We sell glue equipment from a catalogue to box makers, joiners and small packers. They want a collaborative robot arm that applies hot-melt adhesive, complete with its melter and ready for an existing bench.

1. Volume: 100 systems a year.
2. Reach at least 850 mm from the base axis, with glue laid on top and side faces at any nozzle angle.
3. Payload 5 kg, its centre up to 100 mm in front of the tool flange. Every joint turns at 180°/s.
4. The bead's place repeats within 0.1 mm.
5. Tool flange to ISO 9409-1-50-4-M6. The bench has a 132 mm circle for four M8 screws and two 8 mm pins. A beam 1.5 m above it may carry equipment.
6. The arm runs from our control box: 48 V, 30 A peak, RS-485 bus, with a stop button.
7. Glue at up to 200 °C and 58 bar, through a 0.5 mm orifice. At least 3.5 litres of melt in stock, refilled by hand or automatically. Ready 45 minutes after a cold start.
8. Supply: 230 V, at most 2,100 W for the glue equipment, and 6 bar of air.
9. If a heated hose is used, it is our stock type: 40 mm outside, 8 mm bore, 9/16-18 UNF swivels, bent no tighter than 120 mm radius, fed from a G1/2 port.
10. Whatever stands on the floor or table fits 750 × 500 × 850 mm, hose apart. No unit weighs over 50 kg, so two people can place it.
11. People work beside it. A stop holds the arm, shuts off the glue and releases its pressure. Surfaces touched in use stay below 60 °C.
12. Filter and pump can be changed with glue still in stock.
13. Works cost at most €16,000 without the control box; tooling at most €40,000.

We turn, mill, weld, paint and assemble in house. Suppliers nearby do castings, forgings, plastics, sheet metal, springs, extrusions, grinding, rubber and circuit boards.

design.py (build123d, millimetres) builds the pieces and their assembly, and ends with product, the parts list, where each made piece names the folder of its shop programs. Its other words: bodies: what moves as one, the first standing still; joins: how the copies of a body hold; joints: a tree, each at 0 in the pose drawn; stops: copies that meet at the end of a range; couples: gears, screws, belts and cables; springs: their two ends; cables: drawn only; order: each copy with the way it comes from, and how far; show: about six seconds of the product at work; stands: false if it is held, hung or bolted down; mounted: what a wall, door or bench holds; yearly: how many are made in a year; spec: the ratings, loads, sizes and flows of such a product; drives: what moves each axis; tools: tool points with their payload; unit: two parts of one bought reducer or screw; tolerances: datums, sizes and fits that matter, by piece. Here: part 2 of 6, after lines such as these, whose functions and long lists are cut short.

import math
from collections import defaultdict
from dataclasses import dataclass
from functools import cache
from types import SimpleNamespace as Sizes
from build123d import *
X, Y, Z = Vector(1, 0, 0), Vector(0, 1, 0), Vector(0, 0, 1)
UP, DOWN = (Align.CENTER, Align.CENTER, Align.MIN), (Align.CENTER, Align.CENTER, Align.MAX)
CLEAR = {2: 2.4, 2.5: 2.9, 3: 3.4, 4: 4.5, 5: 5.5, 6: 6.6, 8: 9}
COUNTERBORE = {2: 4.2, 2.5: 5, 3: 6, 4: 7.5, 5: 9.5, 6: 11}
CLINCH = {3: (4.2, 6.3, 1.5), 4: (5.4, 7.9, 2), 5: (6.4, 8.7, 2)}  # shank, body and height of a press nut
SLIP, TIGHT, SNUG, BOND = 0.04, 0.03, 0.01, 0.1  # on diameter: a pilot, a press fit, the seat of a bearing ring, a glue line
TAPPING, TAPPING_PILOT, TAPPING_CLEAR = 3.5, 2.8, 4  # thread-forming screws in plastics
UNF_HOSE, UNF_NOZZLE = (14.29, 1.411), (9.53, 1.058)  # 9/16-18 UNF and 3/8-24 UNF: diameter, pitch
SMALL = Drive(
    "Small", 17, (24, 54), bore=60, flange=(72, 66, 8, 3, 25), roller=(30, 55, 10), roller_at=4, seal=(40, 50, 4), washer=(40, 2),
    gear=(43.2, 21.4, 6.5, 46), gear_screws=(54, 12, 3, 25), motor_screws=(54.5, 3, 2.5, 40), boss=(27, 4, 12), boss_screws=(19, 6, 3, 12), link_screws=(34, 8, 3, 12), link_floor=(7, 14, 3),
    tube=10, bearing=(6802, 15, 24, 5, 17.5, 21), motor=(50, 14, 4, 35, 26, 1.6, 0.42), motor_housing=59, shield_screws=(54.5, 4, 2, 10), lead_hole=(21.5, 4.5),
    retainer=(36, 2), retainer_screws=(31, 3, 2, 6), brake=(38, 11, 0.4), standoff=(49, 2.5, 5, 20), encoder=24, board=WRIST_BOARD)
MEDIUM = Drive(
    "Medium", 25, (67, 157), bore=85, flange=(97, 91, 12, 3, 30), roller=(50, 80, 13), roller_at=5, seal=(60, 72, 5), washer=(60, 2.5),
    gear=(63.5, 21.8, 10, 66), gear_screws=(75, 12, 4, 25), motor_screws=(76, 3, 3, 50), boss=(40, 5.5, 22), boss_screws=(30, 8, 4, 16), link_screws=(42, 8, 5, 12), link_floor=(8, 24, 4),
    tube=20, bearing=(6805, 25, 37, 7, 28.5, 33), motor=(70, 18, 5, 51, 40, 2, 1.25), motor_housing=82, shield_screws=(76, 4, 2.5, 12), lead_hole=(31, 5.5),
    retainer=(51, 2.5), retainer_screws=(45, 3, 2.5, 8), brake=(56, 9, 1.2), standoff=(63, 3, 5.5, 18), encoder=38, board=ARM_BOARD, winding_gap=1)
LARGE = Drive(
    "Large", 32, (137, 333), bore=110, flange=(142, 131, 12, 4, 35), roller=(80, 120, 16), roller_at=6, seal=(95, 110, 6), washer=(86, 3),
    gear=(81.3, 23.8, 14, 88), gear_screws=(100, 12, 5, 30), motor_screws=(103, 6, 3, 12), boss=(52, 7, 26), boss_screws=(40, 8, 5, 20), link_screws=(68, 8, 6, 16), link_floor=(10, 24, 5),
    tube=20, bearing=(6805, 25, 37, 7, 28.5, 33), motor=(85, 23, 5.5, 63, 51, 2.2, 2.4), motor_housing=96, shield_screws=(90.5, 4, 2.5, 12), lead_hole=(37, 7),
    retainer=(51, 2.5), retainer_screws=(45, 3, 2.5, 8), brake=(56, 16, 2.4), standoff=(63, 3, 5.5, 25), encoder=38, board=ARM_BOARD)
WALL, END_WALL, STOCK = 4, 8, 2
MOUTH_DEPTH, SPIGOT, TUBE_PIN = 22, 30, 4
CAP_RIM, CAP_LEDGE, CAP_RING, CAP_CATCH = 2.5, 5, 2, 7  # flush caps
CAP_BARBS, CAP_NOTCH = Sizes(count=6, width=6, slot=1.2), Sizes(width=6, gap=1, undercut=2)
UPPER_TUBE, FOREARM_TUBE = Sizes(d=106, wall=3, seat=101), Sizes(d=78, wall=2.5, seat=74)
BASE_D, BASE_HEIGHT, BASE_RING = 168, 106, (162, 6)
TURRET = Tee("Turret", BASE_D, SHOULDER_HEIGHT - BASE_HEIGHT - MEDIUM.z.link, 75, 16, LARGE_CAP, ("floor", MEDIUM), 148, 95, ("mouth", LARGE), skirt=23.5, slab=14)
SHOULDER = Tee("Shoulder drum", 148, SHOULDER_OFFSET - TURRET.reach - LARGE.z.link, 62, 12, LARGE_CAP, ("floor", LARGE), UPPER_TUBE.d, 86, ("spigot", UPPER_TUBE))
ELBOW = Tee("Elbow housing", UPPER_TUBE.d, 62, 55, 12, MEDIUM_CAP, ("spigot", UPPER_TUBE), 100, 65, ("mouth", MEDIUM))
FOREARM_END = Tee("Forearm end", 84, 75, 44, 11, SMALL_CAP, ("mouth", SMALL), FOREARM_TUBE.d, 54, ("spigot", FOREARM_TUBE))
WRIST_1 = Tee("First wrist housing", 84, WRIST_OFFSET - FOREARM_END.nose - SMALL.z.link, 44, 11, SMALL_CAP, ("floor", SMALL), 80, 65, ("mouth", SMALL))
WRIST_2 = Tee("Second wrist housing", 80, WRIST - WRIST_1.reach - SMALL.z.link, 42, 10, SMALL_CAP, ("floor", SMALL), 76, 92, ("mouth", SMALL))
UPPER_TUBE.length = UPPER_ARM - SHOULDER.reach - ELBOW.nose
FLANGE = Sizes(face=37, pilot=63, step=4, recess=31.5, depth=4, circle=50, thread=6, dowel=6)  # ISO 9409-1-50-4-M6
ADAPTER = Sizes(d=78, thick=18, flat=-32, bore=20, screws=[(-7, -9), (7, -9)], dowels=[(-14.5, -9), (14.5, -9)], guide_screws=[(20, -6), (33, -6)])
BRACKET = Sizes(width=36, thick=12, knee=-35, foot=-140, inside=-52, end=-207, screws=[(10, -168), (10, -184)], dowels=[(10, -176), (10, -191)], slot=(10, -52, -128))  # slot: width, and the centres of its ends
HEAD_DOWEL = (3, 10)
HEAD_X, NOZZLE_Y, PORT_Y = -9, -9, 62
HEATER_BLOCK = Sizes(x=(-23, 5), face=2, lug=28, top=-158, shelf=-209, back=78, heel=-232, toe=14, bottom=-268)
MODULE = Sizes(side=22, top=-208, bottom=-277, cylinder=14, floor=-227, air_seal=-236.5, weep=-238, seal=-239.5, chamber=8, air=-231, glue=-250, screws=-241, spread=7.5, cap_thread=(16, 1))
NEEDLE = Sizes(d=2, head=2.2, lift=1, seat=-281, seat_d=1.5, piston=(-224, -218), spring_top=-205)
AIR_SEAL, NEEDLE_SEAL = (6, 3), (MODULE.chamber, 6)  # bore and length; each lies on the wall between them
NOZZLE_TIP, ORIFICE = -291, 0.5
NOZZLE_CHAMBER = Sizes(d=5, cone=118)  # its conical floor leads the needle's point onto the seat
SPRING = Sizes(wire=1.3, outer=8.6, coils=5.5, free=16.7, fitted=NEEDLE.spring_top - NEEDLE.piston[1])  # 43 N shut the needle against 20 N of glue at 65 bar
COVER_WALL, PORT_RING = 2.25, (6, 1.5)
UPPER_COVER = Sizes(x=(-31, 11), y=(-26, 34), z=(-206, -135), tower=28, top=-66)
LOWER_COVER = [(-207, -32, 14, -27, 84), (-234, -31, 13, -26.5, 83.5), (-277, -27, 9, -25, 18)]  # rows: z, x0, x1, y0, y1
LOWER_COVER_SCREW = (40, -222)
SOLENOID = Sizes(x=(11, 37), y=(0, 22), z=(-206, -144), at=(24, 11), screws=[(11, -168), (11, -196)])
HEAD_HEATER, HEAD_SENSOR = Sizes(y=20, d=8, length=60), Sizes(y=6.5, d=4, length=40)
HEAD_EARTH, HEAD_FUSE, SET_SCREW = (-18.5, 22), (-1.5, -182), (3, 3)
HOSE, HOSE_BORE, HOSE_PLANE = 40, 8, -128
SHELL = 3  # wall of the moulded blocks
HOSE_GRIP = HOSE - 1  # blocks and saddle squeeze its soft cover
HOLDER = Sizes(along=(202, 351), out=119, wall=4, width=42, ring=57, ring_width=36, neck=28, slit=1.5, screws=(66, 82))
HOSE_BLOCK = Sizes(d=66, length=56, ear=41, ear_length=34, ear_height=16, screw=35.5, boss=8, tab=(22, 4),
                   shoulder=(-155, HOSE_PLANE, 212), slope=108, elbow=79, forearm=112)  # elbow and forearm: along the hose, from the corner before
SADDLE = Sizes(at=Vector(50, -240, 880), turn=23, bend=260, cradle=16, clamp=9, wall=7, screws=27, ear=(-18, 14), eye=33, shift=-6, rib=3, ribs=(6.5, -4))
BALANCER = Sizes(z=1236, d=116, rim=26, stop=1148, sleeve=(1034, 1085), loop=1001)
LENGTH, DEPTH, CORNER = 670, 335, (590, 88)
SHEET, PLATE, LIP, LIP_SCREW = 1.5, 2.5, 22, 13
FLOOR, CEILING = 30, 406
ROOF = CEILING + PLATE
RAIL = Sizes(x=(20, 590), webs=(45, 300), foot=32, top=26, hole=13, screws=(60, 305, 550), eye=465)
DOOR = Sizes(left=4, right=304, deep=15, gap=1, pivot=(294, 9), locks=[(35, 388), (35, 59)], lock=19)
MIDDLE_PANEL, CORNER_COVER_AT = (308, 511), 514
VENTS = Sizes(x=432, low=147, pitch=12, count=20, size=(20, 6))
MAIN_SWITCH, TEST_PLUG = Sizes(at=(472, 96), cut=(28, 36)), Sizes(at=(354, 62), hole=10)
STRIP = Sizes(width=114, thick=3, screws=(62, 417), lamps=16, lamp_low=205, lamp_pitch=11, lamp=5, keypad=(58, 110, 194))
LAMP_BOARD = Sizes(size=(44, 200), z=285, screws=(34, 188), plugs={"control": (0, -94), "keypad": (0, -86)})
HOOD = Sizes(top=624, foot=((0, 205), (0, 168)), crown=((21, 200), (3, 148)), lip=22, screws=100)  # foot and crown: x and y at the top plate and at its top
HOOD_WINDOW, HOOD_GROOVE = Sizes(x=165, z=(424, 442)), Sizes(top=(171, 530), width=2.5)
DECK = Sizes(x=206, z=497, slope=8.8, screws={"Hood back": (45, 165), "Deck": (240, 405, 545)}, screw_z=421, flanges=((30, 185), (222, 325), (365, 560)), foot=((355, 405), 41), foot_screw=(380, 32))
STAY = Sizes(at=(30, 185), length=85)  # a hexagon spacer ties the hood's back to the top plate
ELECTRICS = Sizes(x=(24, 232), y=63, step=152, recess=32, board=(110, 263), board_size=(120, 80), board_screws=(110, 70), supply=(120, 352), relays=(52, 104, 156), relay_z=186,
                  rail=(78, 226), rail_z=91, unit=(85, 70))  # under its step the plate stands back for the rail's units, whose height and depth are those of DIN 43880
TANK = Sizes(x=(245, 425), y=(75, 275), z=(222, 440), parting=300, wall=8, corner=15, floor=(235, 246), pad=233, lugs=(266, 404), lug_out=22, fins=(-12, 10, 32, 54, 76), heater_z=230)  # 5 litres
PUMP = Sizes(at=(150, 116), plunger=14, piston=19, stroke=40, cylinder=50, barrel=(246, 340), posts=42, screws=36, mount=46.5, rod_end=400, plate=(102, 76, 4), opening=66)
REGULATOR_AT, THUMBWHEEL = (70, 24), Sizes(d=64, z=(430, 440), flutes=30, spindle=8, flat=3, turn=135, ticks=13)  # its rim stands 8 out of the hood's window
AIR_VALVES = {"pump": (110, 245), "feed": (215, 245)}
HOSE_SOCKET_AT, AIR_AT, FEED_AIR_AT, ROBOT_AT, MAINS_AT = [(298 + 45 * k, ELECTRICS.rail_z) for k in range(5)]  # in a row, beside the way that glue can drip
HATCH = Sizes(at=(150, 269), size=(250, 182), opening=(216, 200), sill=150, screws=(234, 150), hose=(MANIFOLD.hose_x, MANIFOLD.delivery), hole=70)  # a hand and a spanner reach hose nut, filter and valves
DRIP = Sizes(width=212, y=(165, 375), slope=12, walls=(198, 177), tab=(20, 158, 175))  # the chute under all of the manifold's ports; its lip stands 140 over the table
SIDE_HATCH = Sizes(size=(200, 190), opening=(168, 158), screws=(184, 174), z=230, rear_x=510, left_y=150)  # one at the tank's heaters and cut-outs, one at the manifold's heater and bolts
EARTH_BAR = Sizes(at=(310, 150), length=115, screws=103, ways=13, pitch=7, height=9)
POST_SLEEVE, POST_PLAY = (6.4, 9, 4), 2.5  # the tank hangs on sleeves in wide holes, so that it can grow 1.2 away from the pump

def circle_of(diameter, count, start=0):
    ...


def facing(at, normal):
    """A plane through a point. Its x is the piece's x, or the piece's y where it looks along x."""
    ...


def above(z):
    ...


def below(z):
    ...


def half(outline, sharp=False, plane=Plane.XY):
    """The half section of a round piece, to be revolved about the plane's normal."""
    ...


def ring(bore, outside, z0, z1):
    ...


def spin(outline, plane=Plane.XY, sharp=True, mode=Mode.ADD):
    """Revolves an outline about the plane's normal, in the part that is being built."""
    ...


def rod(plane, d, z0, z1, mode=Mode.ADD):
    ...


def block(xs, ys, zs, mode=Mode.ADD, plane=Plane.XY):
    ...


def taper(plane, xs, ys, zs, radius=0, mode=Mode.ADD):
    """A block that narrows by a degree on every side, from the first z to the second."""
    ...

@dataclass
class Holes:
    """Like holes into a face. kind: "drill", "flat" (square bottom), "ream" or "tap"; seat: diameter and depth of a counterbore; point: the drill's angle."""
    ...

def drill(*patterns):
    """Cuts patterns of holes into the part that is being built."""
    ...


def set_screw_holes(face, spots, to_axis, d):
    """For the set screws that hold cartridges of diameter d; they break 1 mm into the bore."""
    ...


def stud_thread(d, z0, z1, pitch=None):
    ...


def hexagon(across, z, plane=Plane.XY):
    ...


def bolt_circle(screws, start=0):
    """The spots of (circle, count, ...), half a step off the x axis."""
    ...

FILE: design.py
def link_tube_outline(tube):
    bore, depth = tube.d - 2 * tube.wall, SPIGOT + 1
    return [(tube.seat, 0), (tube.d, 0, 0), (tube.d, tube.length, 0), (tube.seat, tube.length), (tube.seat, tube.length - depth), (bore, tube.length - depth, 0), (bore, depth, 0), (tube.seat, depth)]


def link_tube_holes(tube):
    return [Holes(Plane((tube.d / 2, 0, 0), Z, X), [(SPIGOT / 2, 0), (tube.length - SPIGOT / 2, 0)], TUBE_PIN, tube.wall + 1, "ream", through=True)]


def make_link_tube(tube):
    with BuildPart() as link:
        revolve(half(link_tube_outline(tube)), Axis.Z)
        drill(*link_tube_holes(tube))
    return link.part


CAP_GROOVE = 0.65 * CAP_RING


def cap_ring_bore(cap):
    return cap - 9


def make_cap(cap):
    """Flush, on a ring of sponge rubber. Each barb is on a tongue of its own and snaps behind a machined step; a blade gets under the rim at the notch, and the barbs' 40 degree backs let go."""
    bore, root, barbs, notch = cap - 2 * CAP_LEDGE, CAP_GROOVE - CAP_RIM, CAP_BARBS, CAP_NOTCH
    groove = cap_ring_bore(cap) + 2 * CAP_RING
    with BuildPart() as lid:
        spin([(bore - 1, 0.3 - CAP_CATCH), (bore - 0.4, 0.3 - CAP_CATCH), (bore + 0.9, -0.5 - CAP_CATCH), (bore + 0.9, -0.8 - CAP_CATCH), (bore - 1, -3.5 - CAP_CATCH)])
        with BuildSketch():
            with PolarLocations(bore / 2, barbs.count, 180 / barbs.count):
                Rectangle(10, barbs.width)
        extrude(amount=-2 * END_WALL, mode=Mode.INTERSECT)
        spin([(bore - 3, root), (bore - 0.4, root), (bore - 0.4, -2 - CAP_CATCH), (bore - 1, -3.5 - CAP_CATCH), (bore - 2.4, -3.5 - CAP_CATCH), (bore - 2.4, -CAP_CATCH)])
        with BuildSketch(above(root)):
            with PolarLocations(bore / 2, barbs.count, 180 / barbs.count), GridLocations(0, barbs.width + barbs.slot, 1, 2):
                Rectangle(10, barbs.slot)
        extrude(amount=-2 * END_WALL, mode=Mode.SUBTRACT)
        spin([(0, 0), (cap - 0.6, 0), (cap - 0.6, -CAP_RIM), (groove, -CAP_RIM, 0), (groove, root), (bore - 8, root), (bore - 10, -CAP_RIM), (0, -CAP_RIM)], sharp=False)
        for reach, top in ((notch.gap, 0), (notch.gap + notch.undercut, root)):
            block((-cap / 2, reach - cap / 2), (-notch.width / 2, notch.width / 2), (-CAP_RIM, top), Mode.SUBTRACT)
    return lid.part


def seam_ring_outline(j, d):
    return ring(j.flange[0] + 2 * BOND, d, 0, j.z.link - 0.5)


BASE_RING_OUTLINE = ring(BASE_RING[0] + 2 * BOND, BASE_D, -BASE_RING[1], MEDIUM.z.link - TURRET.skirt - 0.5)
SEAM_RINGS = {"Base seam ring": BASE_RING_OUTLINE, "Shoulder seam ring": seam_ring_outline(LARGE, SHOULDER.run), "Elbow seam ring": seam_ring_outline(MEDIUM, ELBOW.branch),
              "Forearm seam ring": seam_ring_outline(SMALL, FOREARM_END.run), "Wrist seam ring": seam_ring_outline(SMALL, WRIST_1.branch), "Flange seam ring": seam_ring_outline(SMALL, WRIST_2.branch)}


def make_seam_ring(name):
    with BuildPart() as sleeve:
        revolve(half(SEAM_RINGS[name]), Axis.Z)
    return sleeve.part


FLANGE_FACE = above(FLANGE.face)
TOOL_FLANGE = [(SMALL.seal[0], SMALL.z.link), (WRIST_2.branch, SMALL.z.link), (WRIST_2.branch, FLANGE.face - FLANGE.step), (FLANGE.pilot - SLIP, FLANGE.face - FLANGE.step), (FLANGE.pilot - SLIP, FLANGE.face),
               (FLANGE.recess, FLANGE.face), (FLANGE.recess, FLANGE.face - FLANGE.depth), (0, FLANGE.face - FLANGE.depth), (0, SMALL.z.hub), (SMALL.seal[0], SMALL.z.hub)]
TOOL_FLANGE_HOLES = [
    Holes(FLANGE_FACE, bolt_circle(SMALL.link_screws), CLEAR[3], FLANGE.face - SMALL.z.hub, through=True, seat=(COUNTERBORE[3], FLANGE.face - SMALL.z.link - SMALL.link_floor[0])),
    Holes(FLANGE_FACE, circle_of(FLANGE.circle, 4, 45), FLANGE.thread, 9, "tap"),
    Holes(FLANGE_FACE, [(FLANGE.circle / 2, 0)], FLANGE.dowel, 6, "ream"),
    Holes(below(SMALL.z.hub), [(SMALL.link_screws[0] / 2, 0)], SMALL.link_floor[2], 4, "ream")]


def make_tool_flange():
    with BuildPart() as flange:
        revolve(half(TOOL_FLANGE), Axis.Z)
        drill(*TOOL_FLANGE_HOLES)
    return flange.part


# ================================================================ Head
def side(x, way):
    """A face at x that looks along +x or -x; spots on it are given by across()."""
    return facing((x, 0, 0), X * way)


def across(spots, way):
    """Spots (y, z) on a face that looks along +x or -x."""
    return [(y, way * z) for y, z in spots]


def front(y):
    """A face at y that looks along -y; its spots are (x, z)."""
    return facing((0, y, 0), -Y)


def rear(y, spots):
    """A face at y that looks along +y, and the spots (x, z) on it."""
    return facing((0, y, 0), Y), [(x, -z) for x, z in spots]


def rounded_row(z, x0, x1, y0, y1, radius, inset=0):
    with BuildSketch(above(z)) as row:
        with Locations(((x0 + x1) / 2, (y0 + y1) / 2)):
            RectangleRounded(x1 - x0 - 2 * inset, y1 - y0 - 2 * inset, max(radius - inset, 1))
    return row.sketch


ADAPTER_OUTLINE = [(ADAPTER.bore, -ADAPTER.thick), (ADAPTER.d, -ADAPTER.thick), (ADAPTER.d, 0), (FLANGE.recess - SLIP, 0), (FLANGE.recess - SLIP, FLANGE.depth - 1), (ADAPTER.bore, FLANGE.depth - 1)]
ADAPTER_HOLES = [
    Holes(below(-ADAPTER.thick), circle_of(FLANGE.circle, 4, 45), CLEAR[6], ADAPTER.thick, through=True, seat=(COUNTERBORE[6], 9)),
    Holes(below(-ADAPTER.thick), [(x, -y) for x, y in ADAPTER.guide_screws], 4, 8, "tap"),
    Holes(above(0), [(FLANGE.circle / 2, 0)], FLANGE.dowel, 6, "ream"),
    Holes(side(ADAPTER.flat, -1), across(ADAPTER.screws, -1), 5, 11, "tap"),
    Holes(side(ADAPTER.flat, -1), across(ADAPTER.dowels, -1), HEAD_DOWEL[0], HEAD_DOWEL[1] / 2 + 0.5, "ream")]


def make_flange_adapter():
    with BuildPart() as adapter:
        revolve(half(ADAPTER_OUTLINE), Axis.Z)
        block((-ADAPTER.d, ADAPTER.flat), (-ADAPTER.d, ADAPTER.d), (-ADAPTER.d, 0), Mode.SUBTRACT)
        drill(*ADAPTER_HOLES)
    return adapter.part


BRACKET_HOLES = [Holes(side(ADAPTER.flat - BRACKET.thick, -1), across(ADAPTER.screws, -1), CLEAR[5], BRACKET.thick, through=True, seat=(COUNTERBORE[5], 5.5)),
                 Holes(side(BRACKET.inside - BRACKET.thick, -1), across(BRACKET.screws, -1), CLEAR[4], BRACKET.thick, through=True, seat=(COUNTERBORE[4], 4.5)),
                 *[Holes(side(x - BRACKET.thick, -1), across(spots, -1), HEAD_DOWEL[0], BRACKET.thick, "ream", through=True) for x, spots in ((ADAPTER.flat, ADAPTER.dowels), (BRACKET.inside, BRACKET.dowels))]]


def bracket_profile():
    top, low, t = ADAPTER.flat, BRACKET.inside, BRACKET.thick
    with BuildSketch(front(BRACKET.width / 2)) as profile:
        Polygon((top, 0), (top - t, 0), (top - t, BRACKET.knee), (low - t, BRACKET.foot), (low - t, BRACKET.end + 14), (low - t / 2, BRACKET.end), (low, BRACKET.end), (low, BRACKET.foot), (top, BRACKET.knee), align=None)
        fillet(profile.vertices().filter_by(lambda v: BRACKET.foot - 1 < v.Y < -1), 40)
    return profile.sketch


def make_head_bracket():
    with BuildPart() as bracket:
        extrude(bracket_profile(), BRACKET.width, dir=-Y)
        with BuildSketch(side(ADAPTER.flat, 1)):
            with Locations((0, sum(BRACKET.slot[1:]) / 2)):
                SlotCenterToCenter(BRACKET.slot[1] - BRACKET.slot[2], BRACKET.slot[0], 90)
        extrude(amount=BRACKET.inside - BRACKET.thick - ADAPTER.flat, mode=Mode.SUBTRACT)
        drill(*BRACKET_HOLES)
    return bracket.part


SPACER = Sizes(x=(BRACKET.inside, HEATER_BLOCK.x[0]), y=(2, 18), z=(-204, -160))
SPACER_HOLES = [Holes(side(SPACER.x[0], -1), across(BRACKET.screws, -1), CLEAR[4], SPACER.x[1] - SPACER.x[0], through=True),
                Holes(side(SPACER.x[0], -1), across(BRACKET.dowels, -1), HEAD_DOWEL[0], SPACER.x[1] - SPACER.x[0], "ream", through=True)]


def make_thermal_spacer():
    with BuildPart() as spacer:
        block(SPACER.x, SPACER.y, SPACER.z)
        drill(*SPACER_HOLES)
    return spacer.part


MODULE_SCREWS = [(HEAD_X + way * MODULE.spread, MODULE.screws) for way in (-1, 1)]
MODULE_PORTS = [(HEAD_X, MODULE.air), (HEAD_X, MODULE.glue)]
PORT_SEAT = (PORT_RING[0] + 2 * PORT_RING[1] + 0.5, 0.8 * PORT_RING[1])
GLUE_WAY = Vector(0, 1, 0).rotate(Axis.X, 20)  # the passage rises from the valve to the hose port
HEAD_SET_HOLES = [set_screw_holes(side(HEATER_BLOCK.x[1], 1), [(cartridge.y, HEATER_BLOCK.top - 4)], HEATER_BLOCK.x[1] - HEAD_X, cartridge.d) for cartridge in (HEAD_HEATER, HEAD_SENSOR)]
HEATER_BLOCK_HOLES = [
    Holes(side(HEATER_BLOCK.x[0], -1), across(BRACKET.screws, -1), 4, 9.5, "tap"),
    Holes(side(HEATER_BLOCK.x[0], -1), across(BRACKET.dowels, -1), HEAD_DOWEL[0], HEAD_DOWEL[1] / 2 + 0.5, "ream"),
    Holes(side(HEATER_BLOCK.x[0], -1), across([LOWER_COVER_SCREW], -1), 3, 8, "tap"),
    Holes(side(HEATER_BLOCK.x[1], 1), SOLENOID.screws, 3, 9, "tap"),
    Holes(side(HEATER_BLOCK.x[1], 1), [LOWER_COVER_SCREW], 3, 8, "tap"),
    Holes(side(HEATER_BLOCK.x[1], 1), [(SOLENOID.at[1], MODULE.air)], 5, 6, "tap"),
    Holes(side(HEATER_BLOCK.x[1], 1), [(SOLENOID.at[1], MODULE.air)], 2.5, 15.5),
    Holes(front(HEATER_BLOCK.face), MODULE_SCREWS, 3, 9, "tap"),
    Holes(front(HEATER_BLOCK.face), [HEAD_FUSE], 4, 7, "tap"),
    Holes(front(HEATER_BLOCK.face), MODULE_PORTS, *PORT_SEAT, "flat"),
    Holes(front(HEATER_BLOCK.face), MODULE_PORTS[:1], 2.5, 10),
    Holes(above(HEATER_BLOCK.top), [(HEAD_X, HEAD_HEATER.y)], HEAD_HEATER.d, HEAD_HEATER.length, "ream"),
    Holes(above(HEATER_BLOCK.top), [(HEAD_X, HEAD_SENSOR.y)], HEAD_SENSOR.d, HEAD_SENSOR.length, "ream"),
    Holes(above(HEATER_BLOCK.shelf), [(HEAD_X, PORT_Y)], UNF_HOSE[0], 11, "tap", pitch=UNF_HOSE[1]),
    Holes(above(HEATER_BLOCK.shelf), [(HEAD_X, PORT_Y)], 6, 22),
    Holes(above(HEATER_BLOCK.top), [HEAD_EARTH], 4, 6.5, "tap"),
    *HEAD_SET_HOLES]
GLUE_PASSAGE = Holes(facing((HEAD_X, HEATER_BLOCK.face, MODULE.glue), -GLUE_WAY), [(0, 0)], 5, 62)


def heater_block_profile():
    b = HEATER_BLOCK
    with BuildSketch(side(b.x[0], 1)) as profile:
        Polygon((b.face, b.top), (b.face, b.bottom), (b.toe, b.bottom), (b.back, b.heel), (b.back, b.shelf), (b.lug, b.shelf), (b.lug, b.top), align=None)
        fillet(profile.vertices().sort_by_distance((b.lug, b.shelf, 0))[0], 7)
    return profile.sketch


def make_heater_block():
    with BuildPart() as heater:
        extrude(heater_block_profile(), HEATER_BLOCK.x[1] - HEATER_BLOCK.x[0], dir=X)
        drill(*HEATER_BLOCK_HOLES, GLUE_PASSAGE)
    return heater.part


# The valve and what is in it lie about the nozzle's axis.
VALVE_HOLES = [
    Holes(above(MODULE.top), [(0, 0)], MODULE.cylinder, MODULE.top - MODULE.floor, "flat"),
    Holes(above(MODULE.top), [(0, 0)], MODULE.cap_thread[0], 6.5, "tap", pitch=MODULE.cap_thread[1]),
    Holes(above(MODULE.top), [(0, 0)], AIR_SEAL[0], MODULE.top - MODULE.air_seal, "flat"),
    Holes(above(MODULE.top), [(0, 0)], NEEDLE.d + 0.5, MODULE.top - MODULE.seal, through=True),
    Holes(below(MODULE.bottom), [(0, 0)], MODULE.chamber, MODULE.seal - MODULE.bottom, "flat"),
    Holes(below(MODULE.bottom), [(0, 0)], UNF_NOZZLE[0], 8, "tap", pitch=UNF_NOZZLE[1]),
    Holes(*rear(MODULE.side / 2, [(x - HEAD_X, z) for x, z in MODULE_SCREWS]), CLEAR[3], MODULE.side, through=True),
    Holes(*rear(MODULE.side / 2, [(0, MODULE.air)]), 2.5, MODULE.side / 2 - 1),
    Holes(*rear(MODULE.side / 2, [(0, MODULE.glue)]), 4, MODULE.side / 2 - 1),
    Holes(front(-MODULE.side / 2), [(0, MODULE.weep)], 1.5, MODULE.side / 2 - 0.5)]


def make_valve_body():
    with BuildPart() as body:
        with Locations((0, 0, MODULE.bottom)):
            Box(MODULE.side, MODULE.side, MODULE.top - MODULE.bottom, align=UP)
        drill(*VALVE_HOLES)
    return body.part


CAP_HEX, NOZZLE_HEX = 19, 12
VALVE_CAP_THREAD = stud_thread(MODULE.cap_thread[0], MODULE.top - 2, MODULE.top - 5, MODULE.cap_thread[1])
VALVE_CAP = [(0, MODULE.top + 6), (0, NEEDLE.spring_top), (9, NEEDLE.spring_top), (9, NEEDLE.piston[1] + NEEDLE.lift), (12, NEEDLE.piston[1] + NEEDLE.lift), (12, MODULE.top - 5),
             (16, MODULE.top - 5), (16, MODULE.top - 2, 0), (14.4, MODULE.top - 2), (14.4, MODULE.top), (24, MODULE.top, 0), (24, MODULE.top + 6, 0)]
VALVE_VENT = Holes(above(MODULE.top + 6), [(0, 0)], 2, MODULE.top + 6 - NEEDLE.spring_top, through=True)


def make_valve_cap():
    with BuildPart() as cap:
        revolve(half(VALVE_CAP), Axis.Z)
        extrude(hexagon(CAP_HEX, MODULE.top + 6), -20, mode=Mode.INTERSECT)
        drill(VALVE_VENT)
    return cap.part


NOZZLE_THREAD = stud_thread(UNF_NOZZLE[0], MODULE.bottom + 2, MODULE.bottom + 7, UNF_NOZZLE[1])
NOZZLE = [(0, NOZZLE_TIP), (2, NOZZLE_TIP), (9, MODULE.bottom - 6), (16, MODULE.bottom - 6, 0), (16, MODULE.bottom, 0), (8, MODULE.bottom), (8, MODULE.bottom + 2),
          (UNF_NOZZLE[0], MODULE.bottom + 2, 0), (UNF_NOZZLE[0], MODULE.bottom + 7), (0, MODULE.bottom + 7)]
NOZZLE_CONE_TOP = NEEDLE.seat + (NOZZLE_CHAMBER.d - NEEDLE.seat_d) / 2 / math.tan(math.radians(NOZZLE_CHAMBER.cone / 2))
NOZZLE_HOLES = [Holes(above(MODULE.bottom + 7), [(0, 0)], NOZZLE_CHAMBER.d, MODULE.bottom + 7 - NOZZLE_CONE_TOP, point=NOZZLE_CHAMBER.cone),
                Holes(above(MODULE.bottom + 7), [(0, 0)], NEEDLE.seat_d, MODULE.bottom + 5 - NOZZLE_TIP),
                Holes(below(NOZZLE_TIP), [(0, 0)], ORIFICE, 2.5, through=True)]


def make_nozzle():
    with BuildPart() as nozzle:
        revolve(half(NOZZLE), Axis.Z)
        extrude(hexagon(NOZZLE_HEX, NOZZLE_TIP), 30, mode=Mode.INTERSECT)
        drill(*NOZZLE_HOLES)
    return nozzle.part


NEEDLE_NECK = NEEDLE.piston[0] - 1  # above it the rod is not ground, but knurled for the piston
NEEDLE_OUTLINE = [(0, NEEDLE.seat - 0.25), (1, NEEDLE.seat - 0.25), (NEEDLE.d, NEEDLE.seat + 0.25), (NEEDLE.d, NEEDLE_NECK - 0.5), (NEEDLE.head, NEEDLE_NECK), (NEEDLE.head, NEEDLE.piston[1], 0), (0, NEEDLE.piston[1])]


def make_needle():
    with BuildPart() as needle:
        revolve(half(NEEDLE_OUTLINE), Axis.Z)
    return needle.part


PISTON_D, PISTON_RING, PISTON_RING_AT = MODULE.cylinder - 0.12, (11, 1.5), sum(NEEDLE.piston) / 2
PISTON = [(NEEDLE.head - TIGHT, NEEDLE.piston[0], 0), (PISTON_D, NEEDLE.piston[0]), (PISTON_D, PISTON_RING_AT - 1, 0), (11.5, PISTON_RING_AT - 1), (11.5, PISTON_RING_AT + 1),
          (PISTON_D, PISTON_RING_AT + 1, 0), (PISTON_D, NEEDLE.piston[1]), (NEEDLE.head - TIGHT, NEEDLE.piston[1], 0)]


def make_valve_piston():
    with BuildPart() as piston:
        revolve(half(PISTON), Axis.Z)
    return piston.part


def make_valve_spring():
    with BuildPart() as spring:
        spin(ring(SPRING.outer - 2 * SPRING.wire, SPRING.outer, 0, SPRING.fitted))
    return spring.part


def make_needle_seal(size, low):
    with BuildPart() as seal:
        spin(ring(NEEDLE.d - 0.5, size[0] + 0.6, low, low + size[1]), sharp=False)
    return seal.part


SEAL_SLEEVE = Sizes(d=MODULE.chamber - 0.1, bore=4.5, z=(MODULE.bottom + 7, MODULE.seal - NEEDLE_SEAL[1]), waist=(6.4, MODULE.glue - 3, MODULE.glue + 2.5))
SEAL_SLEEVE_HOLE = Holes(facing((0, SEAL_SLEEVE.d / 2, MODULE.glue), Y), [(0, 0)], 3, SEAL_SLEEVE.d, through=True)


def grooved(d, root, z0, z1):
    """The points of a groove in an outline that rises along a diameter d."""
    return [(d, z0, 0), (root, z0), (root, z1), (d, z1, 0)]


def seal_sleeve_outline():
    s = SEAL_SLEEVE
    return [(s.bore, s.z[0], 0), (s.d, s.z[0]), *grooved(s.d, *s.waist), (s.d, s.z[1]), (s.bore, s.z[1], 0)]


def make_seal_sleeve():
    """Stands on the nozzle and holds the needle's seal up; the glue comes in through its waist."""
    with BuildPart() as sleeve:
        revolve(half(seal_sleeve_outline()), Axis.Z)
        drill(SEAL_SLEEVE_HOLE)
    return sleeve.part


def make_cartridge(d, length):
    """A cartridge heater or a sensor, from its lead end down. It slides in with heat-transfer paste, and a set screw holds its cold end."""
    with BuildPart() as cartridge:
        spin([(0, -length), (d - SLIP, -length), (d - SLIP, 0, 0), (d / 2, 0), (d / 2, 4), (0, 4)], sharp=False)
    return cartridge.part


TOWER_AT = (HEAD_X, 0)


BEAD = (3.2, 8, SOLENOID.x[0] - HEATER_BLOCK.x[1])  # ceramic spacer between the hot block and what is screwed to it
UPPER_COVER_HOLES = [Holes(side(UPPER_COVER.x[1], 1), SOLENOID.screws, BEAD[1] + 0.2, COVER_WALL + 1.5, through=True)]


def upper_cover_skin(inset=0):
    """Its walls have a degree of draft."""
    c = UPPER_COVER
    tower = (HEAD_X - c.tower / 2, HEAD_X + c.tower / 2, -c.tower / 2, c.tower / 2)
    with BuildPart() as skin:
        extrude(rounded_row(c.z[0], *c.x, *c.y, 7, inset), c.z[1] - c.z[0] - inset, taper=1)
        chamfer(skin.edges().group_by(Axis.Z)[-1], 2 - inset / 2)
        extrude(rounded_row(c.z[1] - inset, *tower, 5, inset), c.top - c.z[1], taper=1)
    return skin.part


def make_upper_cover(drilled=True):
    c = UPPER_COVER
    with BuildPart() as cover:
        add(upper_cover_skin())
        add(upper_cover_skin(COVER_WALL), mode=Mode.SUBTRACT)
        rod(facing((*TOWER_AT, c.top), Z), 16.4, -COVER_WALL, 0, Mode.SUBTRACT)
        taper(Plane.XY, (c.x[0] - 2, c.x[0] + 6), (SPACER.y[0] - 1.3, SPACER.y[1] + 1.3), (c.z[0], SPACER.z[1] + 0.5), mode=Mode.SUBTRACT)
        if drilled:
            drill(*UPPER_COVER_HOLES)
    return cover.part


LOWER_COVER_HOLES = [Holes(side(x, way), across([LOWER_COVER_SCREW], way), CLEAR[3], COVER_WALL + 1, through=True) for x, way in zip(LOWER_COVER[0][1:3], (-1, 1))]
ELBOW_HOLE = Holes(side(LOWER_COVER[0][2], 1), [(SOLENOID.at[1], MODULE.air)], 13, COVER_WALL + 2, through=True)


def lower_cover_skin(inset=0):
    with BuildPart() as skin:
        loft([rounded_row(*row, 7, inset) for row in LOWER_COVER], ruled=True)
    return skin.part


def valve_window():
    """The opening in the lower cover's front, at the valve's two screws and its weep hole."""
    (top, _, _, y, _), (bottom, *_) = LOWER_COVER[1:]
    with BuildPart() as opening:
        taper(Plane.XY, (HEAD_X - MODULE.side / 2 - 1, HEAD_X + MODULE.side / 2 + 1), (y - 3, y + 7), (bottom - 1, top - 1))
    return opening.part


def make_lower_cover(drilled=True):
    with BuildPart() as cover:
        add(lower_cover_skin())
        add([lower_cover_skin(COVER_WALL), valve_window()], mode=Mode.SUBTRACT)
        if drilled:
            drill(*LOWER_COVER_HOLES, ELBOW_HOLE)
    return cover.part


def snap_stem(d, wall):
    """The outline of a stem that snaps behind a panel of that wall, from the panel's face down."""
    return [(0, -wall - 4), (d - 1.5, -wall - 4), (d + 1.4, -wall - 0.5), (d + 1.4, -wall), (d, -wall), (d, 0), (0, 0)]


def make_head_connector():
    with BuildPart() as connector:
        extrude(rounded_row(0, -11, 11, -11, 11, 3), 33)
        with Locations(*[(x, -11, 17) for x in (-4, 4)]):
            Box(1.5, 2, 26, mode=Mode.SUBTRACT)
        spin(snap_stem(16, COVER_WALL))
        rod(Plane.XY, 13, -COVER_WALL - 4, 0, Mode.SUBTRACT)
    return connector.part


SOLENOID_HOLES = Holes(side(SOLENOID.x[1], 1), SOLENOID.screws, CLEAR[3], SOLENOID.x[1] - SOLENOID.x[0], through=True)


SOLENOID_THREAD = [{"male": True, "d": 12, "pitch": 1, "from": (*SOLENOID.at, SOLENOID.z[1]), "to": (*SOLENOID.at, SOLENOID.z[1] + 9)}]  # M12 x 1 connector
PLUG_HOLES = [Holes(below(0), [(0, 0)], 12, 11, "tap", through=True, pitch=1)]


def make_solenoid_valve():
    s = SOLENOID
    with BuildPart() as valve:
        extrude(rounded_row(s.z[0], *s.x, *s.y, 2), s.z[1] - s.z[0])
        for z in (s.z[0] + 18, s.z[1] - 18):  # joints between valve, pilot and coil
            block((s.x[0], s.x[1]), (s.y[0], s.y[0] + 1), (z, z + 1), Mode.SUBTRACT)
        rod(facing((s.at[0], s.y[0], sum(s.z) / 2), -Y), 9, 0, 2)  # manual override
        rod(facing((s.at[0], s.y[1], s.z[0] + 20), Y), 10, 0, 8)  # air inlet
        rod(facing((*s.at, s.z[1]), Z), 12, 0, 9)
        drill(SOLENOID_HOLES)
    return valve.part


def make_valve_plug():
    with BuildPart() as plug:
        spin([(0, 0), (14, 0), (14, 5), (20, 5), (20, 15), (17, 15), (17, 48), (0, 48)], sharp=False)
        drill(*PLUG_HOLES)
    return plug.part


def make_plug_boot():
    with BuildPart() as boot:
        spin([(0, 48), (23, 48, 2), (23, 78, 2), (0, 78)], sharp=False)
    return boot.part


ELBOW_THREAD = stud_thread(5, 0, -5)

ELBOW_OUT, ELBOW_UP = SOLENOID.at[0] - HEATER_BLOCK.x[1], 19


def make_air_elbow():
    leg = facing((0, 0, ELBOW_OUT), Y)
    with BuildPart() as elbow:
        spin([(0, -5), (5, -5), (5, 0), (10, 0), (10, ELBOW_OUT), (0, ELBOW_OUT)])
        spin([(0, -13), (11, -13, 2), (11, -8), (14, -6), (14, ELBOW_UP), (0, ELBOW_UP)], leg, sharp=False)
        rod(Plane.XY, 2.5, -5, ELBOW_OUT, Mode.SUBTRACT)
        rod(leg, 6, -2, ELBOW_UP, Mode.SUBTRACT)
    return elbow.part


GUIDE_HOLES = Holes(below(-ADAPTER.thick - 16), [(x, -y) for x, y in ADAPTER.guide_screws], CLEAR[4], 16, through=True, seat=(COUNTERBORE[4] + 0.5, 7))


def make_cable_guide():
    top = -ADAPTER.thick
    with BuildPart() as guide:
        extrude(rounded_row(top, 13, 39, -13, 2, 4), -16)
        block((19, 29), (-1.5, 3), (top - 41, top))
        with BuildSketch(above(top - 41)):
            with Locations(SOLENOID.at):
                Circle(12)
                Circle(4.5, mode=Mode.SUBTRACT)
        extrude(amount=11)
        drill(GUIDE_HOLES)
    return guide.part


def nipple_threads(thread):
    return stud_thread(thread[0], 0, -10, thread[1]) + stud_thread(UNF_HOSE[0], 6, 15, UNF_HOSE[1])


def make_hose_nipple(thread):
    with BuildPart() as nipple:
        spin([(0, -10), (thread[0], -10), (thread[0], 0), (UNF_HOSE[0], 0), (UNF_HOSE[0], 15), (0, 15)])
        extrude(hexagon(round(thread[0] + 3), 0), 6)
        rod(Plane.XY, HOSE_BORE, -10, 15, Mode.SUBTRACT)
    return nipple.part


CUFF = Sizes(d=46, z=(29, 97))
HOSE_END_THREAD = [{"male": False, "d": UNF_HOSE[0], "pitch": UNF_HOSE[1], "from": (0, 0, 7), "to": (0, 0, 15)}]


def make_hose_end():
    """Swivel nut, ferrule and cuff, measured from the face that its nipple bears on."""
    with BuildPart() as end:
        extrude(hexagon(19, 7), 15)
        spin([(0, 22), (14, 22, 0), (14, CUFF.z[0]), (CUFF.d, CUFF.z[0], 4), (CUFF.d, CUFF.z[1], 2), (0, CUFF.z[1])], sharp=False)
        rod(Plane.XY, UNF_HOSE[0], 7, 15, Mode.SUBTRACT)
        rod(Plane.XY, HOSE_BORE, 15, CUFF.z[1], Mode.SUBTRACT)
    return end.part


# ================================================================ Hose kit
HOLDER_SCREWS = Holes(front(-HOLDER.neck / 2), [(x, 0) for x in HOLDER.screws], TAPPING_CLEAR, HOLDER.neck / 2, through=True, seat=(8, 5))


def make_hose_holder():
    """A slit strap round the upper arm and the hose, drawn shut by two screws."""
    h = HOLDER
    with BuildPart() as holder:
        Cylinder(UPPER_TUBE.d / 2 + h.wall, h.width)
        with BuildSketch(above(-h.ring_width / 2)) as neck:
            with Locations((h.out, 0)):
                Circle(h.ring / 2)
            with Locations((h.out / 2, 0)):
                Rectangle(h.out, h.neck)
            fillet(neck.vertices().group_by(Axis.X)[1], 12)
        extrude(amount=h.ring_width)
        with Locations((UPPER_TUBE.d / 2 + h.wall + 6, 0)):
            Box(34, h.neck, h.width)
        Hole(UPPER_TUBE.d / 2)
        spin([(0, -h.ring_width / 2), (HOSE + 7, -h.ring_width / 2), (HOSE + 2, -8), (HOSE + 2, 8), (HOSE + 7, h.ring_width / 2), (0, h.ring_width / 2)], facing((h.out, 0, 0), Z), mode=Mode.SUBTRACT)
        block((0, h.out + h.ring), (-h.slit / 2, h.slit / 2), (-h.width, h.width), Mode.SUBTRACT)
        drill(HOLDER_SCREWS, Holes(front(0), HOLDER_SCREWS.spots, TAPPING_PILOT, h.neck / 2, through=True))
    return holder.part


BLOCK_FACE = facing((0, 0, 0), Y)
BLOCK_SCREW = BLOCK_FACE.location * Pos(HOSE_BLOCK.screw, 0, HOSE_BLOCK.ear_height)


def hose_block_skin(inset=0):
    b = HOSE_BLOCK
    with BuildPart() as skin:
        rod(Plane.XY, b.d - 2 * inset, -b.length, b.length)
        taper(BLOCK_FACE, (-b.d, b.d), (inset - b.length / 2, b.length / 2 - inset), (0, b.d), mode=Mode.INTERSECT)
        if not inset:
            fillet(skin.edges().filter_by(lambda edge: edge.center().Y > 1 and abs(edge.center().Z) > 1), SHELL)
        taper(BLOCK_FACE, (inset - b.ear, b.ear - inset), (inset - b.ear_length / 2, b.ear_length / 2 - inset), (0, b.ear_height - inset), 5 - inset)
    return skin.part


def make_hose_block():
    """Half of a block; two of them, one turned about the hose, screw into each other."""
    b = HOSE_BLOCK
    with BuildPart() as shell:
        add(hose_block_skin())
        add(hose_block_skin(SHELL), mode=Mode.SUBTRACT)
        for way, hole, depth in ((-1, TAPPING_PILOT - 0.2, b.ear_height - SHELL), (1, TAPPING_CLEAR, b.ear_height)):
            boss = facing((way * b.screw, 0, 0), Y)
            spin([(0, 0), (b.boss, 0), (b.boss + 0.4, b.ear_height - 1), (0, b.ear_height - 1)], boss)
            spin([(0, 0), (hole + 0.3, 0), (hole, depth), (0, depth)], boss, mode=Mode.SUBTRACT)
        taper(BLOCK_FACE, (1.5 - b.ear, 4.5 - b.ear), (-b.tab[0] / 2, b.tab[0] / 2), (b.ear_height - 1, b.ear_height + b.tab[1]), 1)  # the tab on one ear
        rod(Plane.XY, HOSE_GRIP, -b.length, b.length, Mode.SUBTRACT)
    return shell.part


SADDLE_SCREWS = [(0, way * SADDLE.screws) for way in (-1, 1)]
SADDLE_AXIS = Axis((0, 0, -SADDLE.bend), Y)


def saddle_section(angle, way, height, rib=0):
    """The part of a ring round the hose that lies further than height above (way 1) or below it, tilted along the bend."""
    with BuildSketch(Plane.YZ) as section:
        Circle(HOSE / 2 + SADDLE.wall + rib)
        Circle(HOSE_GRIP / 2, mode=Mode.SUBTRACT)
        with Locations((0, way * (height + HOSE))):
            Rectangle(2 * HOSE, 2 * HOSE, mode=Mode.INTERSECT)
    return section.sketch.rotate(SADDLE_AXIS, -angle)


def saddle_ears(z0, z1, root):
    for _, y in SADDLE_SCREWS:
        extrude(rounded_row(z0, -9, 9, *sorted((math.copysign(root, y), 1.25 * y)), 3), z1 - z0)
    drill(Holes(above(z1), SADDLE_SCREWS, CLEAR[4], z1 - z0, through=True))


def make_saddle():
    with BuildPart() as saddle:
        revolve(saddle_section(SADDLE.cradle + 3, -1, 13), SADDLE_AXIS, 2 * SADDLE.cradle + 4)
        revolve(saddle_section(SADDLE.cradle + 2.5, -1, 15, 2 * SADDLE.rib), SADDLE_AXIS, 1.5)  # the lip at its rear end
        saddle_ears(SADDLE.ear[0] - 6, SADDLE.ear[0], 10)
    return saddle.part


def make_saddle_clamp():
    with BuildPart() as clamp:
        revolve(saddle_section(SADDLE.clamp, 1, 5), SADDLE_AXIS, 2 * SADDLE.clamp - 1)
        for angle in SADDLE.ribs:
            revolve(saddle_section(angle, 1, 7, SADDLE.rib), SADDLE_AXIS, 1)
        saddle_ears(SADDLE.ear[1], SADDLE.ear[1] + 6, 16)
        block((-6, 6), (-31, -23), (0, SADDLE.ear[1]), Mode.SUBTRACT)
        block((-6, 6), (23, 31), (0, SADDLE.ear[1]), Mode.SUBTRACT)
        with BuildSketch(front(3)):
            with Locations((SADDLE.shift, SADDLE.eye)):
                Circle(8)
                Trapezoid(30, 10, 55, align=(Align.CENTER, Align.MAX))
                Circle(3.5, mode=Mode.SUBTRACT)
        extrude(amount=6)
    return clamp.part


HOOK = Sizes(wire=1.6, width=13, length=30, lift=SADDLE.eye + 1.8)


def make_hook():
    with BuildPart() as hook:
        with BuildLine(Plane.YZ) as loop:
            r, top = HOOK.width / 2, HOOK.length - HOOK.width / 2
            CenterArc((0, r), r, 180, 180)
            Line((r, r), (r, top))
            CenterArc((0, top), r, 0, 180)
            Line((-r, top), (-r, r))
        with BuildSketch(facing((0, r, r), Z)):
            Circle(HOOK.wire / 2)
        sweep(path=loop.wire())
    return hook.part


LANYARD = Sizes(loop=4.5, low=HOOK.length + 2.8, high=BALANCER.loop - SADDLE.at.Z - HOOK.lift - 0.9)  # the middles of its loops, from the foot of the link


def make_lanyard():
    with BuildPart() as lanyard:
        for z, way in ((LANYARD.low, Y), (LANYARD.high, X)):
            with Locations(facing((0, 0, z), way)):
                Torus(LANYARD.loop, HOOK.wire / 2)
        rod(Plane.XY, 1.4, LANYARD.low + LANYARD.loop, LANYARD.high - LANYARD.loop)
    return lanyard.part


def make_balancer():
    """Spring drum in its case; the rope leaves straight down from the rim."""
    b, hub = BALANCER, facing((0, 0, 0), -X)
    with BuildPart() as case:
        spin([(0, -b.rim / 2), (b.d, -b.rim / 2, 4), (b.d, b.rim / 2, 4), (b.d - 14, b.rim / 2), (b.d - 26, 36), (28, 42), (28, 52, 2), (0, 52)], hub, sharp=False)
        spin([(0, -b.d / 2 - 17), (15, -b.d / 2 - 17), (22, -b.d / 2 + 6), (0, -b.d / 2 + 6)])
        rod(facing((0, 0, b.d / 2 - 1), X), 18, -4, 4)
        rod(facing((0, 0, b.d / 2 + 3), X), 6, -4, 4, Mode.SUBTRACT)
    return case.part


def make_rope_stop():
    with BuildPart() as stop:
        spin([(2, -6), (16, -6, 3), (16, 2), (7, 13), (2, 13)], sharp=False)
    return stop.part


def make_rope_eye():
    low, top = (z - BALANCER.loop for z in BALANCER.sleeve)
    with BuildPart() as eye:
        spin([(0, low), (7, low), (10, low + 8), (10, top - 3), (6, top), (0, top)])
        with BuildSketch(front(2)):
            with Locations((0, 9)):
                Circle(9)
            Polygon((-8.5, 12), (8.5, 12), (2, low + 1), (-2, low + 1), align=None)
            with Locations((0, 9)):
                Circle(7, mode=Mode.SUBTRACT)
            Polygon((-6.5, 11.5), (6.5, 11.5), (0, low - 1), align=None, mode=Mode.SUBTRACT)
        extrude(amount=4)
        rod(Plane.XY, 2, low + 4, top, Mode.SUBTRACT)
    return eye.part


# ================================================================ Melter: sheet metal
def fold(plane, path, span, thick=SHEET):
    """Adds sheet that is bent along a path, with its metal on the path's left and an inside radius of one thickness."""
    right = [Vector(p) for p in path]
    ways = [(b - a).normalized() for a, b in zip(right, right[1:])]
    normals = [Z.cross(w) for w in ways]
    left = [p + (a + b) * thick / (1 + a.dot(b)) for p, a, b in zip(right, normals[:1] + normals, normals + normals[-1:])]
    with BuildSketch(plane.offset(min(span))) as section:
        Polygon(*right, *left[::-1], align=None)
        for k in range(1, len(path) - 1):
            inside, outside = (left[k], right[k]) if ways[k - 1].cross(ways[k]).Z > 0 else (right[k], left[k])
            fillet(section.vertices().sort_by_distance(inside)[0], thick)
            fillet(section.vertices().sort_by_distance(outside)[0], 2 * thick)
    extrude(section.sketch, abs(span[1] - span[0]), dir=plane.z_dir)


def meet(*planes):
    """The corner in which three planes meet."""
    (a, b, c), (da, db, dc) = [p.z_dir for p in planes], [p.origin.dot(p.z_dir) for p in planes]
    return (b.cross(c) * da + c.cross(a) * db + a.cross(b) * dc) / a.dot(b.cross(c))


def sloping(a, b, along):
    """The plane through two points that runs along a direction."""
    return facing(a, (Vector(b) - Vector(a)).cross(along))


def flat_sheet(face, *bounds, thick=SHEET, mode=Mode.ADD):
    """Flat sheet behind a face; its edges lie on the planes that bound it, in their order."""
    with BuildSketch(face) as outline:
        Polygon(*[tuple(face.to_local_coords(meet(face, a, b)))[:2] for a, b in zip(bounds, bounds[1:] + bounds[:1])], align=None)
    extrude(outline.sketch, thick, dir=-face.z_dir, mode=mode)


def flange(face, wall, *bounds, corners=(0, 0), thick=SHEET):
    """Folds the sheet behind face into the plane wall, with an inside radius of one thickness; both planes lie on the outside of the bend.
    The flange's edges lie on bounds. corners: at which of its two ends the sheet ends too; at the others a relief is cut."""
    angle, cosine = face.z_dir.get_angle(wall.z_dir), face.z_dir.dot(wall.z_dir)
    out, down = (wall.z_dir - face.z_dir * cosine).normalized(), (wall.z_dir * cosine - face.z_dir).normalized()
    a, b = (meet(face, wall, end) for end in (bounds[0], bounds[-1]))
    along, setback = (b - a).normalized(), 2 * thick * math.tan(math.radians(angle) / 2)
    ends = [facing(at + along * way * (8 * thick if corner else thick), along) for at, way, corner in zip((a, b), (-1, 1), corners)]
    flat_sheet(face, ends[0], facing(a - out * setback, out), ends[1], facing(a + out * 2 * thick, out), thick=thick, mode=Mode.SUBTRACT)
    start, end = (at - out * setback + along * way * (2 * thick + 1) * corner for at, way, corner in zip((a, b), (1, -1), corners))
    section = Face(Wire.make_polygon([start, end, end - face.z_dir * thick, start - face.z_dir * thick]))
    revolve(section, Axis(start - face.z_dir * 2 * thick, face.z_dir.cross(wall.z_dir)), angle)
    flat_sheet(wall, *bounds, facing(a + down * setback, down), thick=thick)


def channel(web, way):
    """The path of a wall with a lip at the floor and at the ceiling, which point along way."""
    return [(web + way * LIP, CEILING), (web, CEILING), (web, FLOOR), (web + way * LIP, FLOOR)][::way]


def corners(centre, size):
    return [(centre[0] + a * size[0] / 2, centre[1] + b * size[1] / 2) for a in (-1, 1) for b in (-1, 1)]


def window(plane, centre, size, depth, radius=2, mode=Mode.SUBTRACT):
    """A rounded rectangle from a face inward."""
    with BuildSketch(plane) as opening:
        with Locations(centre):
            RectangleRounded(*size, radius)
    extrude(opening.sketch, -depth, mode=mode)


BESIDE_BEND = 2 * SHEET + 0.5
UPRIGHT = (FLOOR + BESIDE_BEND, CEILING - BESIDE_BEND)
WALL_SCREWS = {
    "Middle panel": [(x, LIP_SCREW) for x in (MIDDLE_PANEL[0] + 22, MIDDLE_PANEL[1] - 22)],
    "Corner cover": [(CORNER_COVER_AT + 28, LIP_SCREW), (LENGTH - LIP_SCREW, 135), (LENGTH - LIP_SCREW, 285)],
    "Rear panel": [(x, DEPTH - LIP_SCREW - 2) for x in (25, LENGTH / 2, LENGTH - 45)],
    "Left panel": [(LIP_SCREW, y) for y in (60, 285)],
    "Electrics plate": [(x, ELECTRICS.y + LIP_SCREW) for x in (ELECTRICS.x[0] + 70, ELECTRICS.x[1] - 15)]}
FOOT_SCREWS = {**WALL_SCREWS, "Electrics plate": [(x, y + ELECTRICS.recess) for x, y in WALL_SCREWS["Electrics plate"]]}
ALL_WALL_SCREWS, ALL_FOOT_SCREWS = ([spot for spots in walls.values() for spot in spots] for walls in (WALL_SCREWS, FOOT_SCREWS))
AIR_VALVE = Sizes(body=(44, 27, 18), holes=[(-17.5, 9), (17.5, 9)], ports={"supply": (-8, -27.5), "exhaust": (8, -27.5), "outlet": (0, 27.5)}, lead=(55, 38))
AIR_VALVE_FRAMES = {name: Pos(*at, FLOOR) * Rot(0, 0, -90) for name, at in AIR_VALVES.items()}
AIR_VALVE_SCREWS = [tuple((frame * Pos(*hole)).position)[:2] for frame in AIR_VALVE_FRAMES.values() for hole in AIR_VALVE.holes]
RAIL_SCREWS = [(x, web + way * RAIL.hole) for web, way in zip(RAIL.webs, (1, -1)) for x in RAIL.screws]
PLAN = [(0, 0), (CORNER[0], 0), (LENGTH, CORNER[1]), (LENGTH, DEPTH), (0, DEPTH)]
CORNER_WAY = Vector(LENGTH - CORNER[0], CORNER[1]).normalized()
CORNER_FACE = Plane(((LENGTH + CORNER[0]) / 2, CORNER[1] / 2, 0), CORNER_WAY, CORNER_WAY.cross(Z))
STANDOFF_SHANK, STANDOFF_LENGTH, PIVOT = 4.2, 8, 5


EARTH_STUDS = {name: (Plane(at, Vector(normal).cross(tag), normal), thick) for name, at, normal, tag, thick in (  # from the face that the stud is flush with; the way its tag points
    ("Middle panel", (400, LIP_SCREW, FLOOR), Z, Y, SHEET), ("Corner cover", (LENGTH - LIP_SCREW, 210, FLOOR), Z, -X, SHEET), ("Rear panel", (200, DEPTH - LIP_SCREW, FLOOR), Z, -Y, SHEET),
    ("Left panel", (LIP_SCREW, 170, FLOOR), Z, X, SHEET), ("Door", (270, DOOR.pivot[1], FLOOR + DOOR.gap), Z, -X, SHEET), ("Top plate", (480, 150, ROOF), -Z, X, PLATE),
    ("Hatch", (HATCH.at[0] + 75, DEPTH + SHEET, HATCH.at[1] - 54), -Y, X, SHEET), ("Side hatch", (-55, -45, SHEET), -Z, -Y, SHEET))}
EARTH_BAR_SCREWS = [(EARTH_BAR.at[0] + way * EARTH_BAR.screws / 2, EARTH_BAR.at[1]) for way in (-1, 1)]


def earth_hole(panel):
    face, thick = EARTH_STUDS[panel]
    return Holes(face.offset(thick), [(0, 0)], 4, thick, through=True)


def lip_holes(wall):
    return [Holes(above(z), screws[wall], CLINCH[4][0], SHEET, through=True) for z, screws in ((FLOOR + SHEET, FOOT_SCREWS), (CEILING, WALL_SCREWS))]


def make_floor_plate():
    with BuildPart() as plate:
        with BuildSketch(above(FLOOR)) as plan:
            Polygon(*PLAN, align=None)
            fillet(plan.vertices(), 3)
        extrude(amount=-PLATE)
        drill(Holes(above(FLOOR), ALL_FOOT_SCREWS, CLEAR[4], PLATE, through=True), Holes(above(FLOOR), RAIL_SCREWS + [DOOR.pivot], CLINCH[5][0], PLATE, through=True),
              Holes(above(FLOOR), EARTH_BAR_SCREWS, CLINCH[4][0], PLATE, through=True), Holes(above(FLOOR), AIR_VALVE_SCREWS, CLINCH[3][0], PLATE, through=True))
    return plate.part


TANK_POSTS = [(x, y) for x in TANK.lugs for y in (TANK.y[0] - TANK.lug_out, TANK.y[1] + TANK.lug_out)]
PUMP_POSTS = [(PUMP.at[0] + way * PUMP.posts, PUMP.at[1]) for way in (-1, 1)]
REGULATOR_SCREWS = [(REGULATOR_AT[0] + way * 11, 91) for way in (-1, 1)]
COVER_SCREWS = [(x, DECK.screw_z) for xs in DECK.screws.values() for x in xs]
ROOF_GROMMET, ROOF_AIR_HOLE, ROOF_HOLE = (130, 36), (55, 135), 22
FLANGE_BACK, CORNER_TAB = DEPTH - SHEET, (20, STRIP.screws[1] + 7)  # the tab of the corner cover rises through the plate
SOLE, FRONT_WALL, REAR_WALL = below(ROOF), front(0), facing((0, DEPTH, 0), Y)
HOOD_LEFT, HOOD_RIGHT = (sloping((HOOD.foot[0][k], 0, ROOF), (HOOD.crown[0][k], 0, HOOD.top), way) for k, way in enumerate((Y, -Y)))
HOOD_FRONT, HOOD_REAR = (sloping((0, HOOD.foot[1][k], ROOF), (0, HOOD.crown[1][k], HOOD.top), way) for k, way in enumerate((-X, X)))
HOOD_FOOT = Holes(facing(meet(HOOD_LEFT, front(115), above(DECK.screw_z + 1)), HOOD_LEFT.z_dir), [(0, 0)], CLEAR[4], SHEET, through=True)
HOOD_LIP = Holes(facing(meet(HOOD_REAR, side(sum(HOOD.crown[0]) / 2, 1), above(HOOD.top - 13)), HOOD_REAR.z_dir), [(way * HOOD.screws / 2, 0) for way in (-1, 1)], CLEAR[4], SHEET, through=True)


def nut_holes(screws, thick):
    """For the press nuts in the sheet behind a cover's screw holes."""
    return Holes(screws.face.offset(-SHEET), screws.spots, CLINCH[4][0], thick, through=True)


def make_top_plate():
    top, back = above(ROOF), FLANGE_BACK
    with BuildPart() as plate:
        with BuildSketch(top) as plan:
            Polygon(*PLAN[:3], (LENGTH, back - 2 * PLATE - 0.5), (0, back - 2 * PLATE - 0.5), align=None)
            fillet(plan.vertices(), 3)
        extrude(amount=-PLATE)
        for span in DECK.flanges:
            fold(Plane.YZ, [(back - 20, CEILING), (back, CEILING), (back, DECK.screw_z + 9)], span, PLATE)
        flange(below(CEILING), FRONT_WALL, side(0.5, -1), above(HOOD_WINDOW.z[0]), side(HOOD_WINDOW.x - 0.5, 1), corners=(1, 0), thick=PLATE)  # the sill of the hood's window
        flange(below(CEILING), HOOD_LEFT.offset(-SHEET), front(HOOD_FOOT.face.origin.Y - 20), above(DECK.screw_z + 10), front(HOOD_FOOT.face.origin.Y + 20), thick=PLATE)
        window(top, PUMP.at, (PUMP.opening, PUMP.opening), PLATE, 6)  # the pump is drawn through it
        block((-CORNER_TAB[0] / 2 - 1, CORNER_TAB[0] / 2 + 1), (CEILING, ROOF), (-2 * SHEET, 1), Mode.SUBTRACT, CORNER_FACE)
        window(top, (sum(TANK.x) / 2, sum(TANK.y) / 2), (TANK.x[1] - TANK.x[0] + 10, TANK.y[1] - TANK.y[0] + 10), PLATE, TANK.corner)
        drill(Holes(top, ALL_WALL_SCREWS, CLEAR[4], PLATE, through=True), Holes(top, [DOOR.pivot], CLINCH[PIVOT][0], PLATE, through=True),
              Holes(top, TANK_POSTS, POST_SLEEVE[1] + POST_PLAY, PLATE, through=True),
              Holes(top, PUMP_POSTS, CLEAR[6], PLATE, through=True), Holes(top, [STAY.at], CLEAR[4], PLATE, through=True), earth_hole("Top plate"),
              nut_holes(HOOD_FOOT, PLATE), Holes(top, [ROOF_GROMMET, ROOF_AIR_HOLE], ROOF_HOLE, PLATE, through=True),
              Holes(top, [*REGULATOR_SCREWS, DECK.foot_screw], CLINCH[4][0], PLATE, through=True), Holes(*rear(back, COVER_SCREWS), CLINCH[4][0], PLATE, through=True))
    return plate.part


def make_foot_rail():
    """A Z section about the middle of its length; its web stands on y = 0."""
    span, height = (RAIL.x[1] - RAIL.x[0]) / 2, FLOOR - PLATE
    with BuildPart() as rail:
        fold(Plane.YZ, [(-RAIL.foot, 0), (PLATE, 0), (PLATE, height - PLATE), (RAIL.top, height - PLATE)], (-span, span), PLATE)
        drill(Holes(above(height), [(x - sum(RAIL.x) / 2, RAIL.hole) for x in RAIL.screws], CLEAR[5], PLATE, through=True),
              Holes(above(PLATE), [(way * (span - 25), 13 - RAIL.foot) for way in (-1, 1)], CLEAR[8], PLATE, through=True),
              Holes(front(0), [(RAIL.eye - sum(RAIL.x) / 2, height / 2)], CLEAR[8], PLATE, through=True))
    return rail.part


TYPE_PLATE = Sizes(at=(404, 14), size=(86, 16))


def make_type_plate():
    with BuildPart() as plate:
        window(front(RAIL.webs[0] - 1), TYPE_PLATE.at, TYPE_PLATE.size, 1, mode=Mode.ADD)
    return plate.part


def make_middle_panel():
    with BuildPart() as panel:
        fold(Plane.YZ, channel(0, 1), MIDDLE_PANEL)
        with BuildSketch(front(0)):
            with Locations(*[(VENTS.x, VENTS.low + k * VENTS.pitch) for k in range(VENTS.count)]):
                SlotOverall(*VENTS.size)
        extrude(amount=-SHEET, mode=Mode.SUBTRACT)
        window(front(0), MAIN_SWITCH.at, MAIN_SWITCH.cut, SHEET, 1)
        drill(*lip_holes("Middle panel"), earth_hole("Middle panel"), Holes(front(0), [TEST_PLUG.at], TEST_PLUG.hole, SHEET, through=True))
    return panel.part


LAMP_SPOTS = [(0, STRIP.lamp_low + k * STRIP.lamp_pitch) for k in range(STRIP.lamps)]
LAMP_MIDDLE, LAMP_SPAN = (0, (LAMP_SPOTS[0][1] + LAMP_SPOTS[-1][1]) / 2), LAMP_SPOTS[-1][1] - LAMP_SPOTS[0][1]
KEYPAD_TAIL, KEYPAD_HOLE = (0, STRIP.keypad[1] + 50), 12


def make_corner_cover():
    with BuildPart() as cover:
        fold(Plane.XY, [(CORNER_COVER_AT, 0), *PLAN[1:3], (LENGTH, DEPTH - SHEET - 0.3)], UPRIGHT)
        fold(Plane.YZ, channel(0, 1), (CORNER_COVER_AT, CORNER[0] - 20))
        fold(Plane.XZ, channel(LENGTH, -1), (-CORNER[1] - 20, LIP + 1 - DEPTH))
        block((-CORNER_TAB[0] / 2, CORNER_TAB[0] / 2), (UPRIGHT[1], CORNER_TAB[1]), (-SHEET, 0), plane=CORNER_FACE)
        window(CORNER_FACE, LAMP_MIDDLE, (12, LAMP_SPAN + 14), SHEET)
        drill(*lip_holes("Corner cover"), earth_hole("Corner cover"), Holes(CORNER_FACE, [(0, z) for z in STRIP.screws], CLINCH[5][0], SHEET, through=True), Holes(CORNER_FACE, [KEYPAD_TAIL], KEYPAD_HOLE, SHEET, through=True),
              Holes(CORNER_FACE, corners((0, LAMP_BOARD.z), LAMP_BOARD.screws), STANDOFF_SHANK, SHEET, through=True))
    return cover.part


HATCH_SCREWS = corners(HATCH.at, HATCH.screws)
DRIP_SCREWS = [(HATCH.at[0] + way * HATCH.screws[0] / 2, sum(DRIP.tab[1:]) / 2) for way in (-1, 1)]
SIDE_HATCHES = {"Rear panel": Plane((SIDE_HATCH.rear_x, DEPTH, SIDE_HATCH.z), -X, Y), "Left panel": Plane((0, SIDE_HATCH.left_y, SIDE_HATCH.z), -Y, -X)}
SIDE_HATCH_SCREWS = corners((0, 0), SIDE_HATCH.screws)


def side_opening(panel):
    window(SIDE_HATCHES[panel], (0, 0), SIDE_HATCH.opening, SHEET, 6)
    drill(Holes(SIDE_HATCHES[panel], SIDE_HATCH_SCREWS, CLINCH[4][0], SHEET, through=True))


def make_rear_panel():
    with BuildPart() as panel:
        fold(Plane.YZ, channel(DEPTH, -1), (0, LENGTH))
        with BuildSketch(front(DEPTH)):
            with Locations((560, 362), (560, 95)), GridLocations(60, 14, 2, 5):
                SlotOverall(48, 5)
        extrude(amount=SHEET, mode=Mode.SUBTRACT)
        drill(*lip_holes("Rear panel"), Holes(*rear(DEPTH, [HOSE_SOCKET_AT, MAINS_AT, AIR_AT, FEED_AIR_AT, ROBOT_AT]), 20.5, SHEET, through=True),
              Holes(*rear(DEPTH, HATCH_SCREWS + DRIP_SCREWS), CLINCH[4][0], SHEET, through=True), earth_hole("Rear panel"))
        window(front(DEPTH - SHEET), (HATCH.at[0], HATCH.sill + HATCH.opening[1] / 2), HATCH.opening, SHEET, 3)
        side_opening("Rear panel")
    return panel.part


def make_hatch():
    with BuildPart() as hatch:
        window(front(DEPTH), HATCH.at, HATCH.size, SHEET, 4, Mode.ADD)
        drill(Holes(front(DEPTH), HATCH_SCREWS, CLEAR[4], SHEET, through=True), Holes(front(DEPTH), [HATCH.hose], HATCH.hole, SHEET, through=True), earth_hole("Hatch"))
    return hatch.part
